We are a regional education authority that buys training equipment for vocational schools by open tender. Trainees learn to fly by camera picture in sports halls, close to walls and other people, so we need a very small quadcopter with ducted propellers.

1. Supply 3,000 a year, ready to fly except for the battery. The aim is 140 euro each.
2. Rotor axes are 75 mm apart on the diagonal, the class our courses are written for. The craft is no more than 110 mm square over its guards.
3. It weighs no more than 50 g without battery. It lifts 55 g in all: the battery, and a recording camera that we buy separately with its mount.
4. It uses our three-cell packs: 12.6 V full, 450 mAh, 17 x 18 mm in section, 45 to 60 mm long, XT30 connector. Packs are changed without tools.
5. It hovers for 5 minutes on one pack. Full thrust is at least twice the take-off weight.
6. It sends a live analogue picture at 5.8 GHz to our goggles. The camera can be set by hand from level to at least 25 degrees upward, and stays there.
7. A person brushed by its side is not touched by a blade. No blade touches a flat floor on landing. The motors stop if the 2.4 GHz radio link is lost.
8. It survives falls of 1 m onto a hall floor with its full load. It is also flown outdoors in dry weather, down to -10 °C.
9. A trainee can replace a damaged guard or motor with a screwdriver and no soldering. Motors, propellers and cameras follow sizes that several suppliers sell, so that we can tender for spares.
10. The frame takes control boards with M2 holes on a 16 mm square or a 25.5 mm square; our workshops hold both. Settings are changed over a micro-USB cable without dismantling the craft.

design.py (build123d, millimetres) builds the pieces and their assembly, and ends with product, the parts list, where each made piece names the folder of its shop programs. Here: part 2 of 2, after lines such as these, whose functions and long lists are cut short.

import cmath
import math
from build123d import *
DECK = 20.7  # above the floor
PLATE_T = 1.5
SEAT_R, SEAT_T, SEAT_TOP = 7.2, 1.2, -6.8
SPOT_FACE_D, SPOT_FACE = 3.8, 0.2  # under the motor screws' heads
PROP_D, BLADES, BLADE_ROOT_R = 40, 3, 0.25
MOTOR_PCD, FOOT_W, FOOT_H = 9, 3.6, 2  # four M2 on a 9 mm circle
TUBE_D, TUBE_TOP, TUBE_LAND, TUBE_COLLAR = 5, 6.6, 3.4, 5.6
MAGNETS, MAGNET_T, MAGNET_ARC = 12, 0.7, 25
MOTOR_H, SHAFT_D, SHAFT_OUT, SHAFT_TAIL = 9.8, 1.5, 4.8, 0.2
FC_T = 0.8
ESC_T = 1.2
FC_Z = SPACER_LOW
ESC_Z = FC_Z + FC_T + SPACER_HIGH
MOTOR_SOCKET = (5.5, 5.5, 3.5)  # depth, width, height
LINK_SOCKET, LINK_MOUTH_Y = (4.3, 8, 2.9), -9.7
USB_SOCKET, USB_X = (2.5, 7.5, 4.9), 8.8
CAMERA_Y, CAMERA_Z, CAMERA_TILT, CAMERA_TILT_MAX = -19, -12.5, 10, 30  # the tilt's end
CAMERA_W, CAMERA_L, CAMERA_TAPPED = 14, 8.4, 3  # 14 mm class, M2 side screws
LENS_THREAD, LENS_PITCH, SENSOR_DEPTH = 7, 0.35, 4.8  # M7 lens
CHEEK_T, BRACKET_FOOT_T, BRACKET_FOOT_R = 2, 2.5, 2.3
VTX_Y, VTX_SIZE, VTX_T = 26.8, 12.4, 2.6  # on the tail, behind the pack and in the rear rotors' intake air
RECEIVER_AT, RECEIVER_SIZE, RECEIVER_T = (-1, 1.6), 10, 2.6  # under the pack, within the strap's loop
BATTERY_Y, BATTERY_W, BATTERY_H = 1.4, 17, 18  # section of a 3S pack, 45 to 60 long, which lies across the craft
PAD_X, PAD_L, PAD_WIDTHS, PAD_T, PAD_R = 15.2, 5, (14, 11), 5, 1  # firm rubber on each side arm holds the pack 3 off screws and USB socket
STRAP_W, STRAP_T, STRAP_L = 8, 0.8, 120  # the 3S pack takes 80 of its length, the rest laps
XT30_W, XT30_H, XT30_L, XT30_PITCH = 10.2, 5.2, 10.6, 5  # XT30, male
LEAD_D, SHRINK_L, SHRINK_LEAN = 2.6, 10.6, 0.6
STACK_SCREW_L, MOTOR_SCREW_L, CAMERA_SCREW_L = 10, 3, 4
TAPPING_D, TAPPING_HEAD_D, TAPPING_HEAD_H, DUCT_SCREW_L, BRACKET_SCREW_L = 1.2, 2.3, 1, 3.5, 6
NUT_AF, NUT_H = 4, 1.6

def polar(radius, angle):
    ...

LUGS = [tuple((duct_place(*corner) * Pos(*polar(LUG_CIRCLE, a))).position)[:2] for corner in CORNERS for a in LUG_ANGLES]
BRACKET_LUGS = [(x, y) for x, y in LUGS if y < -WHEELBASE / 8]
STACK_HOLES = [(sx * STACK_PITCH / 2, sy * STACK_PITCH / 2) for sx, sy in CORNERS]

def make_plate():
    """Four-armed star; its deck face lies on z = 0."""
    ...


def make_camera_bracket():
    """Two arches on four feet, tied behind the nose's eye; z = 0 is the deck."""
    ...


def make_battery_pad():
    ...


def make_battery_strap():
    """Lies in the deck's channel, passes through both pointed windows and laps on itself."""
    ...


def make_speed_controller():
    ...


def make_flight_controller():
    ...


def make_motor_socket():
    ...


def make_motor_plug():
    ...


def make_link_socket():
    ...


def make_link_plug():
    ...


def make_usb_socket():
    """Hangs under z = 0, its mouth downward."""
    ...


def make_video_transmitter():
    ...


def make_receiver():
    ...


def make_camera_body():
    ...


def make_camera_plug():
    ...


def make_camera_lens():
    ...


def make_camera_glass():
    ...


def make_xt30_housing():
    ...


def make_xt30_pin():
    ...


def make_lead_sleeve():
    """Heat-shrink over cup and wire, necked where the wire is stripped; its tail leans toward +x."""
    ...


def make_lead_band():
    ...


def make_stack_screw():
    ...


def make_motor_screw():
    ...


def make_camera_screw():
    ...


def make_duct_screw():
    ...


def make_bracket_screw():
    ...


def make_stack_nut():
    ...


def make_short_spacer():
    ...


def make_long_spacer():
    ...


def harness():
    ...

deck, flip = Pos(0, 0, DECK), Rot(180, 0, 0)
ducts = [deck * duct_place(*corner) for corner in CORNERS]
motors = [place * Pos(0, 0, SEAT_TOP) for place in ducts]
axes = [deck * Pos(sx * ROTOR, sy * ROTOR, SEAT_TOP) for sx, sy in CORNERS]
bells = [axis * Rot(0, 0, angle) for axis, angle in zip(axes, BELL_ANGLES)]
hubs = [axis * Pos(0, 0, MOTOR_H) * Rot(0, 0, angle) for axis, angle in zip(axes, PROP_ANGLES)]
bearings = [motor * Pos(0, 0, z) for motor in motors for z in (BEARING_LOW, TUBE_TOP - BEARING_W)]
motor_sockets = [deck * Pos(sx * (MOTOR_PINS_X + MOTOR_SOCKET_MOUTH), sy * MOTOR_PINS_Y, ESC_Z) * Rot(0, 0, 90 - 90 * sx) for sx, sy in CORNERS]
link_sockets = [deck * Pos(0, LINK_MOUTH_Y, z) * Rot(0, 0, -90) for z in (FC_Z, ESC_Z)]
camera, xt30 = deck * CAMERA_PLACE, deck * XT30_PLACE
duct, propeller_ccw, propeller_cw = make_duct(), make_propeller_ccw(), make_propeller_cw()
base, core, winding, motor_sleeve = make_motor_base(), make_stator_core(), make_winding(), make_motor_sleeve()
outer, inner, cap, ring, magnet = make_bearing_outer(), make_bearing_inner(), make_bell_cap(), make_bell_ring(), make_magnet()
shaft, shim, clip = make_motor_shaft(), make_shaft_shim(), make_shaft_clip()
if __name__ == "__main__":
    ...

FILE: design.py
    motor_screw, duct_screw, bracket_screw, stack_screw, camera_screw = make_motor_screw(), make_duct_screw(), make_bracket_screw(), make_stack_screw(), make_camera_screw()
    nut, short_spacer, long_spacer = make_stack_nut(), make_short_spacer(), make_long_spacer()
    motor_socket, motor_plug, link_socket, link_plug = make_motor_socket(), make_motor_plug(), make_link_socket(), make_link_plug()
    xt30_pin, lead_sleeve, pad = make_xt30_pin(), make_lead_sleeve(), make_battery_pad()

    assembly = Compound(children=[
        deck * make_plate(),  # Plate-1
        *[place * duct for place in ducts],  # Duct
        *[deck * Pos(x, y, -PLATE_T) * flip * duct_screw for x, y in LUGS if (x, y) not in BRACKET_LUGS],  # Duct screw
        *[place * base for place in motors],  # Motor base
        *[place * core for place in motors],  # Stator core
        *[place * winding for place in motors],  # Motor winding
        *[place * motor_sleeve for place in motors],  # Motor sleeve
        *[place * outer for place in bearings],  # Bearing outer ring
        *[place * inner for place in bearings],  # Bearing inner ring
        *[place * cap for place in bells],  # Bell cap
        *[place * ring for place in bells],  # Bell ring
        *[place * Rot(0, 0, k * 360 / MAGNETS) * magnet for place in bells for k in range(MAGNETS)],  # Magnet
        *[place * shaft for place in bells],  # Motor shaft
        *[place * shim for place in bells],  # Shaft shim
        *[place * clip for place in bells],  # Shaft clip
        *[place * Pos(*polar(MOTOR_PCD / 2, a), SPOT_FACE - SEAT_T) * flip * motor_screw for place in motors for a in range(45, 360, 90)],  # Motor screw
        *[hubs[k] * propeller_cw for k in (0, 3)],  # Propeller CW
        *[hubs[k] * propeller_ccw for k in (1, 2)],  # Propeller CCW
        *[deck * Pos(x, y, 0) * short_spacer for x, y in STACK_HOLES],  # Short spacer
        deck * Pos(0, 0, FC_Z) * make_flight_controller(),  # Flight controller-1
        deck * Pos(USB_X, 0, FC_Z) * make_usb_socket(),  # USB socket-1
        *[deck * Pos(x, y, FC_Z + FC_T) * long_spacer for x, y in STACK_HOLES],  # Long spacer
        deck * Pos(0, 0, ESC_Z) * make_speed_controller(),  # Speed controller-1
        *[place * motor_socket for place in motor_sockets],  # Motor socket
        *[place * Pos(0, 0, -MOTOR_SOCKET[2] / 2) * motor_plug for place in motor_sockets],  # Motor plug
        *[place * link_socket for place in link_sockets],  # Link socket
        *[place * Pos(0, 0, -LINK_SOCKET[2] / 2) * link_plug for place in link_sockets],  # Link plug
        *[deck * Pos(x, y, ESC_Z + ESC_T) * Rot(0, 0, 20) * stack_screw for x, y in STACK_HOLES],  # Stack screw
        *[deck * Pos(x, y, -PLATE_T) * flip * nut for x, y in STACK_HOLES],  # Stack nut
        deck * make_camera_bracket(),  # Camera bracket-1
        *[deck * Pos(x, y, -PLATE_T - BRACKET_FOOT_T) * flip * bracket_screw for x, y in BRACKET_LUGS],  # Bracket screw
        camera * make_camera_body(),  # Camera body-1
        camera * make_camera_lens(),  # Camera lens-1
        camera * make_camera_glass(),  # Camera glass-1
        camera * Pos(0, 0, -CAMERA_L / 2) * Rot(0, 90, 0) * Rot(90, 0, 0) * make_camera_plug(),  # Camera plug-1
        *[camera * Pos(side * (CAMERA_W / 2 + CHEEK_T), 0, 0) * Rot(0, side * 90, 0) * camera_screw for side in (1, -1)],  # Camera screw
        deck * Pos(0, VTX_Y, -PLATE_T) * flip * make_video_transmitter(),  # Video transmitter-1
        deck * Pos(*RECEIVER_AT, -PLATE_T) * flip * make_receiver(),  # Receiver-1
        *[deck * Rot(0, 0, angle) * Pos(PAD_X, 0, -PLATE_T) * flip * pad for angle in (0, 180)],  # Battery pad
        deck * make_battery_strap(),  # Battery strap-1
        xt30 * make_xt30_housing(),  # Battery plug-1
        *[xt30 * Pos(side * XT30_PITCH / 2, 0, 0) * xt30_pin for side in (1, -1)],  # Battery plug pin
        *[xt30 * Pos(side * XT30_PITCH / 2, 0, 0) * Rot(0, 0, 90 + 90 * side) * lead_sleeve for side in (1, -1)],  # Lead sleeve
        xt30 * Pos(SHRINK_LEAN + 0.05 - XT30_PITCH / 2, 0, -SHRINK_L) * make_lead_band(),  # Lead band-1
    ])

    def copies(name, *numbers):
        return [f"{name}-{n}" for n in numbers]

    def span(name, count, k=1):
        """The k-th run of count copies."""
        return copies(name, *range(count * (k - 1) + 1, count * k + 1))

    def bought(name, finish, grams, material, **more):
        return {"bought": name, "finish": finish, "grams": grams, "material": material, **more}

    def m2(male, start, end):
        return {"male": male, "d": 2, "pitch": 0.4, "from": list(start), "to": list(end)}

    def lens_thread(male):
        return {"male": male, "d": LENS_THREAD, "pitch": LENS_PITCH, "from": [0, 0, CAMERA_L / 2], "to": [0, 0, 0]}

    def m2_screw(length, grams):
        return bought(f"pan head screw M2x{length}, cross recess, JIS B1111, with nylon thread lock", "blackened steel", grams, "steel", threads=[m2(True, (0, 0, 0), (0, 0, -length))])

    def forming_screw(length, grams):
        return bought(f"thread-forming screw for plastics {TAPPING_D} x {length}, pan head, blunt", "blackened steel", grams, "steel",
                      threads=[{"male": True, "d": TAPPING_D, "pitch": -0.5, "from": [0, 0, 0], "to": [0, 0, -length]}])

    def put(what, way, travel):
        return {"put": what, "from": way, "travel": travel}

    MOTOR = "brushless outrunner motor 1103, 8000 KV, 12.6 V 7 A, shaft 1.5"
    CAMERA = "analogue FPV camera 14 mm, 2.1 mm lens, 5 V 0.4 W, M2 brass inserts"
    LEAD = "XT30 male plug on a 16 AWG battery lead, 15 A steady and 30 A in bursts, sleeved"
    SMALL_PLUG = "crimp plug, 3 pins at 1.25, PicoBlade 51021"
    PROPELLER = f"three-blade propeller 1635, {PROP_D} mm, bore {SHAFT_D}"
    UP, DOWN = [0, 0, 1], [0, 0, -1]
    ROTORS = (1, 2, 3, 4)
    PROPELLERS = {1: "Propeller CW-1", 2: "Propeller CCW-1", 3: "Propeller CCW-2", 4: "Propeller CW-2"}
    SPIN = {1: -1, 2: 1, 3: 1, 4: -1}
    stator = {k: [f"{name}-{k}" for name in ("Motor base", "Stator core", "Motor winding", "Motor sleeve")] + span("Bearing outer ring", 2, k) for k in ROTORS}
    rotor = {k: [f"{name}-{k}" for name in ("Bell cap", "Bell ring", "Motor shaft", "Shaft shim", "Shaft clip")] + span("Bearing inner ring", 2, k) + span("Magnet", MAGNETS, k) for k in ROTORS}
    camera_unit = ["Camera body-1", "Camera lens-1", "Camera glass-1"]
    lead_unit = ["Battery plug-1", *span("Battery plug pin", 2), *span("Lead sleeve", 2), "Lead band-1"]

    product = {
        "name": "TinyPusher 75 mm ducted pusher quadcopter",
        "yearly": 3000,
        "pieces": {
            "Plate": {"folder": "plate", "material": "aluminium 7075-T6", "finish": "#2b2b2d anodised"},
            "Duct": {"folder": "duct", "material": "PP", "finish": "#eceeee plastic"},  # impact copolymer, which stays tough in frost; its outer wall is flamed and printed with the finger warning
            "Camera bracket": {"folder": "camera_bracket", "material": "PA6", "finish": "black plastic"},
            "Speed controller": {"folder": "speed_controller", "material": "FR4", "finish": "#26272b plastic"},
            "Flight controller": {"folder": "flight_controller", "material": "FR4", "finish": "#26272b plastic"},
            "Battery pad": {"folder": "battery_pad", "material": "rubber", "finish": "#7f9492 rubber"},
            "Battery strap": bought(f"hook-and-loop battery strap {STRAP_W} x {STRAP_L}", "black fabric", 0.7, "fabric", flexible=True),
            "Propeller CW": bought(f"{PROPELLER}, clockwise", "#35b4d8 clear plastic", 0.45, "PC"),
            "Propeller CCW": bought(f"{PROPELLER}, anticlockwise", "#35b4d8 clear plastic", 0.45, "PC"),
            "Motor base": bought(MOTOR, "#d2343c anodised", 0.4, "aluminium 7075", threads=[m2(False, (*polar(MOTOR_PCD / 2, a), 0), (*polar(MOTOR_PCD / 2, a), FOOT_H)) for a in range(45, 360, 90)]),
            "Stator core": bought(MOTOR, "dark grey steel", 0.75, "electrical steel"),
            "Motor winding": bought(MOTOR, "copper", 0.55, "copper"),
            "Motor sleeve": bought(MOTOR, "black rubber", 0.05, "polyolefin"),
            "Bearing outer ring": bought(MOTOR, "steel", 0.04, "bearing steel"),
            "Bearing inner ring": bought(MOTOR, "steel", 0.03, "bearing steel"),
            "Bell cap": bought(MOTOR, "#d2343c anodised", 0.3, "aluminium 7075"),
            "Bell ring": bought(MOTOR, "blackened steel", 0.5, "steel"),
            "Magnet": bought(MOTOR, "nickel", 0.04, "neodymium N52H"),
            "Motor shaft": bought(MOTOR, "steel", 0.2, "hardened steel"),
            "Shaft shim": bought(MOTOR, "brass", 0.002, "brass"),
            "Shaft clip": bought(MOTOR, "blackened steel", 0.01, "spring steel"),
            "Motor screw": m2_screw(MOTOR_SCREW_L, 0.14),  # 0.03 N m on the PP seat
            "Stack screw": bought(f"pan head screw M2x{STACK_SCREW_L}, cross recess, nylon", "black plastic", 0.05, "nylon", threads=[m2(True, (0, 0, 0), (0, 0, -STACK_SCREW_L))]),
            "Camera screw": m2_screw(CAMERA_SCREW_L, 0.16),  # fitted dry: its nylon patch runs in the camera's brass insert
            "Duct screw": forming_screw(DUCT_SCREW_L, 0.05),
            "Bracket screw": forming_screw(BRACKET_SCREW_L, 0.07),
            "Stack nut": bought("hexagon nut M2, nylon", "black plastic", 0.02, "nylon", threads=[m2(False, (0, 0, 0), (0, 0, NUT_H))]),
            "Short spacer": bought("round spacer M2 x 1.5, bore 2.2, outside 4, nylon", "black plastic", 0.015, "nylon"),
            "Long spacer": bought("round spacer M2 x 3, bore 2.2, outside 4, nylon", "black plastic", 0.03, "nylon"),
            "Motor socket": bought("right-angle board socket, 3 pins at 1.25, PicoBlade 53048", "#efe8d6 plastic", 0.1, "nylon"),
            "Motor plug": bought(SMALL_PLUG, "white plastic", 0.06, "nylon"),
            "Link socket": bought("side-entry board socket, 6 pins at 1.0, JST SH", "#efe8d6 plastic", 0.12, "nylon"),
            "Link plug": bought("crimp plug, 6 pins at 1.0, JST SH", "white plastic", 0.08, "nylon"),
            "USB socket": bought("USB micro-B board socket, upright, 105133", "steel", 0.25, "stainless steel"),
            "Camera body": bought(CAMERA, "black plastic", 1.9, "ABS", threads=[m2(False, (side * CAMERA_W / 2, 0, 0), (side * (CAMERA_W / 2 - CAMERA_TAPPED), 0, 0)) for side in (1, -1)] + [lens_thread(False)]),
            "Camera lens": bought(CAMERA, "black plastic", 1.4, "ABS", threads=[lens_thread(True)]),
            "Camera glass": bought(CAMERA, "dark grey glass", 0.2, "glass"),
            "Camera plug": bought(SMALL_PLUG, "white plastic", 0.06, "nylon"),
            "Video transmitter": bought("video transmitter 5.8 GHz, 25 to 400 mW, 5 V, sleeved, with whip", "#b9bab5 plastic", 1.2, "FR4"),
            "Receiver": bought("radio receiver 2.4 GHz, SBUS, 5 V 0.15 W, sleeved", "#8d9c98 plastic", 0.6, "FR4"),
            "Battery plug": bought(LEAD, "#f8c630 plastic", 0.4, "nylon"),
            "Battery plug pin": bought(LEAD, "gold", 0.25, "brass"),
            "Lead sleeve": bought(LEAD, "black rubber", 0.04, "polyolefin"),
            "Lead band": bought(LEAD, "black rubber", 0.02, "polyolefin"),
        },
        "bodies": {"frame": ["Plate-1"], **{f"rotor {k}": rotor[k] + [PROPELLERS[k]] for k in ROTORS}, "camera": [*camera_unit, "Camera plug-1", *span("Camera screw", 2)]},
        "joins": [
            *[[PROPELLERS[k], f"Motor shaft-{k}", "press"] for k in ROTORS],  # the thrust pushes it home
            *[[f"Motor socket-{k}", "Speed controller-1", "solder"] for k in ROTORS],
            *[[f"Motor plug-{k}", f"Motor socket-{k}", "press"] for k in ROTORS],  # pushed in by hand, held by contact springs and a friction latch
            ["Link socket-1", "Flight controller-1", "solder"], ["Link socket-2", "Speed controller-1", "solder"], ["USB socket-1", "Flight controller-1", "solder"],
            *[[f"Link plug-{k}", f"Link socket-{k}", "press"] for k in (1, 2)],  # pushed in by hand, held by contact springs and a friction latch
            *[[copy, "Plate-1", "glue"] for copy in ("Video transmitter-1", "Receiver-1", *span("Battery pad", 2))],  # double-sided tape
            ["Camera glass-1", "Camera lens-1", "glue"],
            ["Camera plug-1", "Camera body-1", "press"],  # pushed in by hand, held by contact springs and a friction latch
            ["Battery strap-1", "Plate-1", "tie"],  # threaded through the plate and closed on itself by hook and loop
        ],
        "joints": [
            *[{"name": f"rotor {k}", "type": "hinge", "on": "frame", "moves": f"rotor {k}", "at": list(axes[k - 1].position + Vector(0, 0, TUBE_TOP / 2)), "axis": UP} for k in ROTORS],
            {"name": "camera tilt", "type": "hinge", "on": "frame", "moves": "camera", "at": list(camera.position), "axis": [1, 0, 0],
             "range": [-CAMERA_TILT, CAMERA_TILT_MAX - CAMERA_TILT], "holds_by": ["Camera bracket-1", "Camera body-1"], "lifted": True},
        ],
        "stops": [{"joint": "camera tilt", "at": angle - CAMERA_TILT, "between": ["Camera body-1", "Camera bracket-1"]} for angle in (0, CAMERA_TILT_MAX)],
        # 1.19 mN m/A at 4 A (steady) and 7 A (peak); 60,000 rpm under load on three cells. Hover takes about 28,000 rpm and 1.3 A
        "drives": [{"joint": f"rotor {k}", "by": [f"Stator core-{k}", f"Bell ring-{k}"], "rated": 0.0048, "peak": 0.0083, "speed": 360000, "brake": False} for k in ROTORS],
        "tools": [{"on": "Plate-1", "at": [0, BATTERY_Y, DECK - PLATE_T - PAD_T - BATTERY_H / 2], "payload_kg": 0.055}],  # the pack, and room for an HD camera whose mount is sold apart; all taken at the pack's middle
        "balances": True,
        # Rails
        #   battery, 7.4 to 12.6 V (boards to 16.8 V), about 3 A in hover, 24 A in a burst of full throttle, 30 A while speeding up: XT30 lead to the speed controller,
        #     and by the link to the flight controller; no switch and no fuse, the pilot's display warns of a low pack
        #   5 V, 0.8 A of 2 A: step-down converter on the flight controller; feeds camera, video transmitter and the next rail
        #   4.7 V, 0.2 A: from 5 V or from USB, through a diode each; feeds the receiver and the flight controller's regulator, and nothing else runs on USB
        #   3.3 V: one regulator on the flight controller for microcontroller, gyro and display chip; two on the speed controller, each for two microcontrollers
        # Loads
        #   motors 1 to 4, 4 A steady, 6 A at full throttle, 7.5 A at most: three P/N bridges each on the speed controller, by their twisted leads; sensed and braked through the same wires.
        #     Their 1.25 plugs run above their catalogue's steady current in bursts, as on all craft of this class
        #   throttles 1 to 4: flight controller to speed controller, by the six-wire link
        #   camera: video input of the display chip, three wires; video transmitter: video output and serial port 2, which keeps it at 25 mW until armed, four wires
        #   receiver: serial port 1 behind an inverter, three wires; its arming channel and failsafe stop the motors, the XT30 isolates them
        "cables": harness(),
        "order": [
            {"put": ["Plate-1"]},
            {"put": ["Battery strap-1"], "in_place": "threaded"},
            {"group": "flight controller", "steps": [{"put": ["Flight controller-1"]}, put(["USB socket-1", "Link socket-1"], DOWN, 5)]},  # with the transmitter's four wires
            # the stack is built aside on its four screws, which pilot every layer; both ends of the link go in together, and it leaves the plate as one unit
            {"group": "stack", "steps": [{"put": ["Speed controller-1"]}, put([*span("Motor socket", 4), "Link socket-2"], DOWN, 5), put(span("Stack screw", 4), UP, 15),
                                         put(span("Long spacer", 4), DOWN, 12), put(["@flight controller"], DOWN, 12), put(span("Link plug", 2), [0, -1, 0], 6), put(span("Short spacer", 4), DOWN, 8)]},
            put(["@stack"], UP, 12),
            put(span("Stack nut", 4), DOWN, 22),
            put(lead_unit, [0, 1, 0], 10),  # its wires are soldered to the speed controller's outer face
            # each motor's plug goes through the arm's eye and into its socket while its duct is loose; a motor is changed with its duct, by three screws
            put(copies("Motor plug", 1, 2), [1, 0, 0], 6),
            put(copies("Motor plug", 3, 4), [-1, 0, 0], 6),
            *[step for k in ROTORS for step in (
                {"group": f"drive {k}", "steps": [{"put": [f"Duct-{k}"]}, put(stator[k] + rotor[k], UP, 20), put(span("Motor screw", 4, k), DOWN, 6)]},
                put([f"@drive {k}"], UP, 15))],
            put(span("Duct screw", 8), DOWN, 12),
            {"group": "nose", "steps": [{"put": ["Camera bracket-1"]}, put(camera_unit, [0, *polar(1, CAMERA_TILT - 90)], 20), put(["Camera screw-1"], [1, 0, 0], 6), put(["Camera screw-2"], [-1, 0, 0], 6),
                                        put(["Camera plug-1"], [0, *polar(1, CAMERA_TILT)], 8)]},
            put(["@nose"], DOWN, 15),
            put(span("Bracket screw", 4), DOWN, 25),
            put(["Receiver-1"], DOWN, 12),  # within the strap's loop
            put(["Video transmitter-1", *span("Battery pad", 2)], DOWN, 22),  # the leads of camera and receiver are soldered to the fixed board through the plate's window
            put(list(PROPELLERS.values()), UP, 10),  # an anvil through the seat's bore backs the shaft's tail, so that bearings and spokes bear nothing
        ],
        "show": [
            {"move": {"camera tilt": 15}, "seconds": 0.8},
            {"move": {"camera tilt": 0}, "seconds": 0.6},
            {"move": {f"rotor {k}": SPIN[k] * 360 for k in ROTORS}, "seconds": 1.2},
            {"move": {f"rotor {k}": SPIN[k] * 2160 for k in ROTORS}, "seconds": 2, "steady": True},
            {"move": {f"rotor {k}": SPIN[k] * (3600 + SPIN[k] * 360) for k in ROTORS}, "seconds": 1.6, "steady": True},
        ],
        "spec": {"grams": 40, "volts": 12.6, "size": [98, None, None], "mates": [["Plate-1", "holes 16"], ["Plate-1", "holes 25.5"]]},
    }
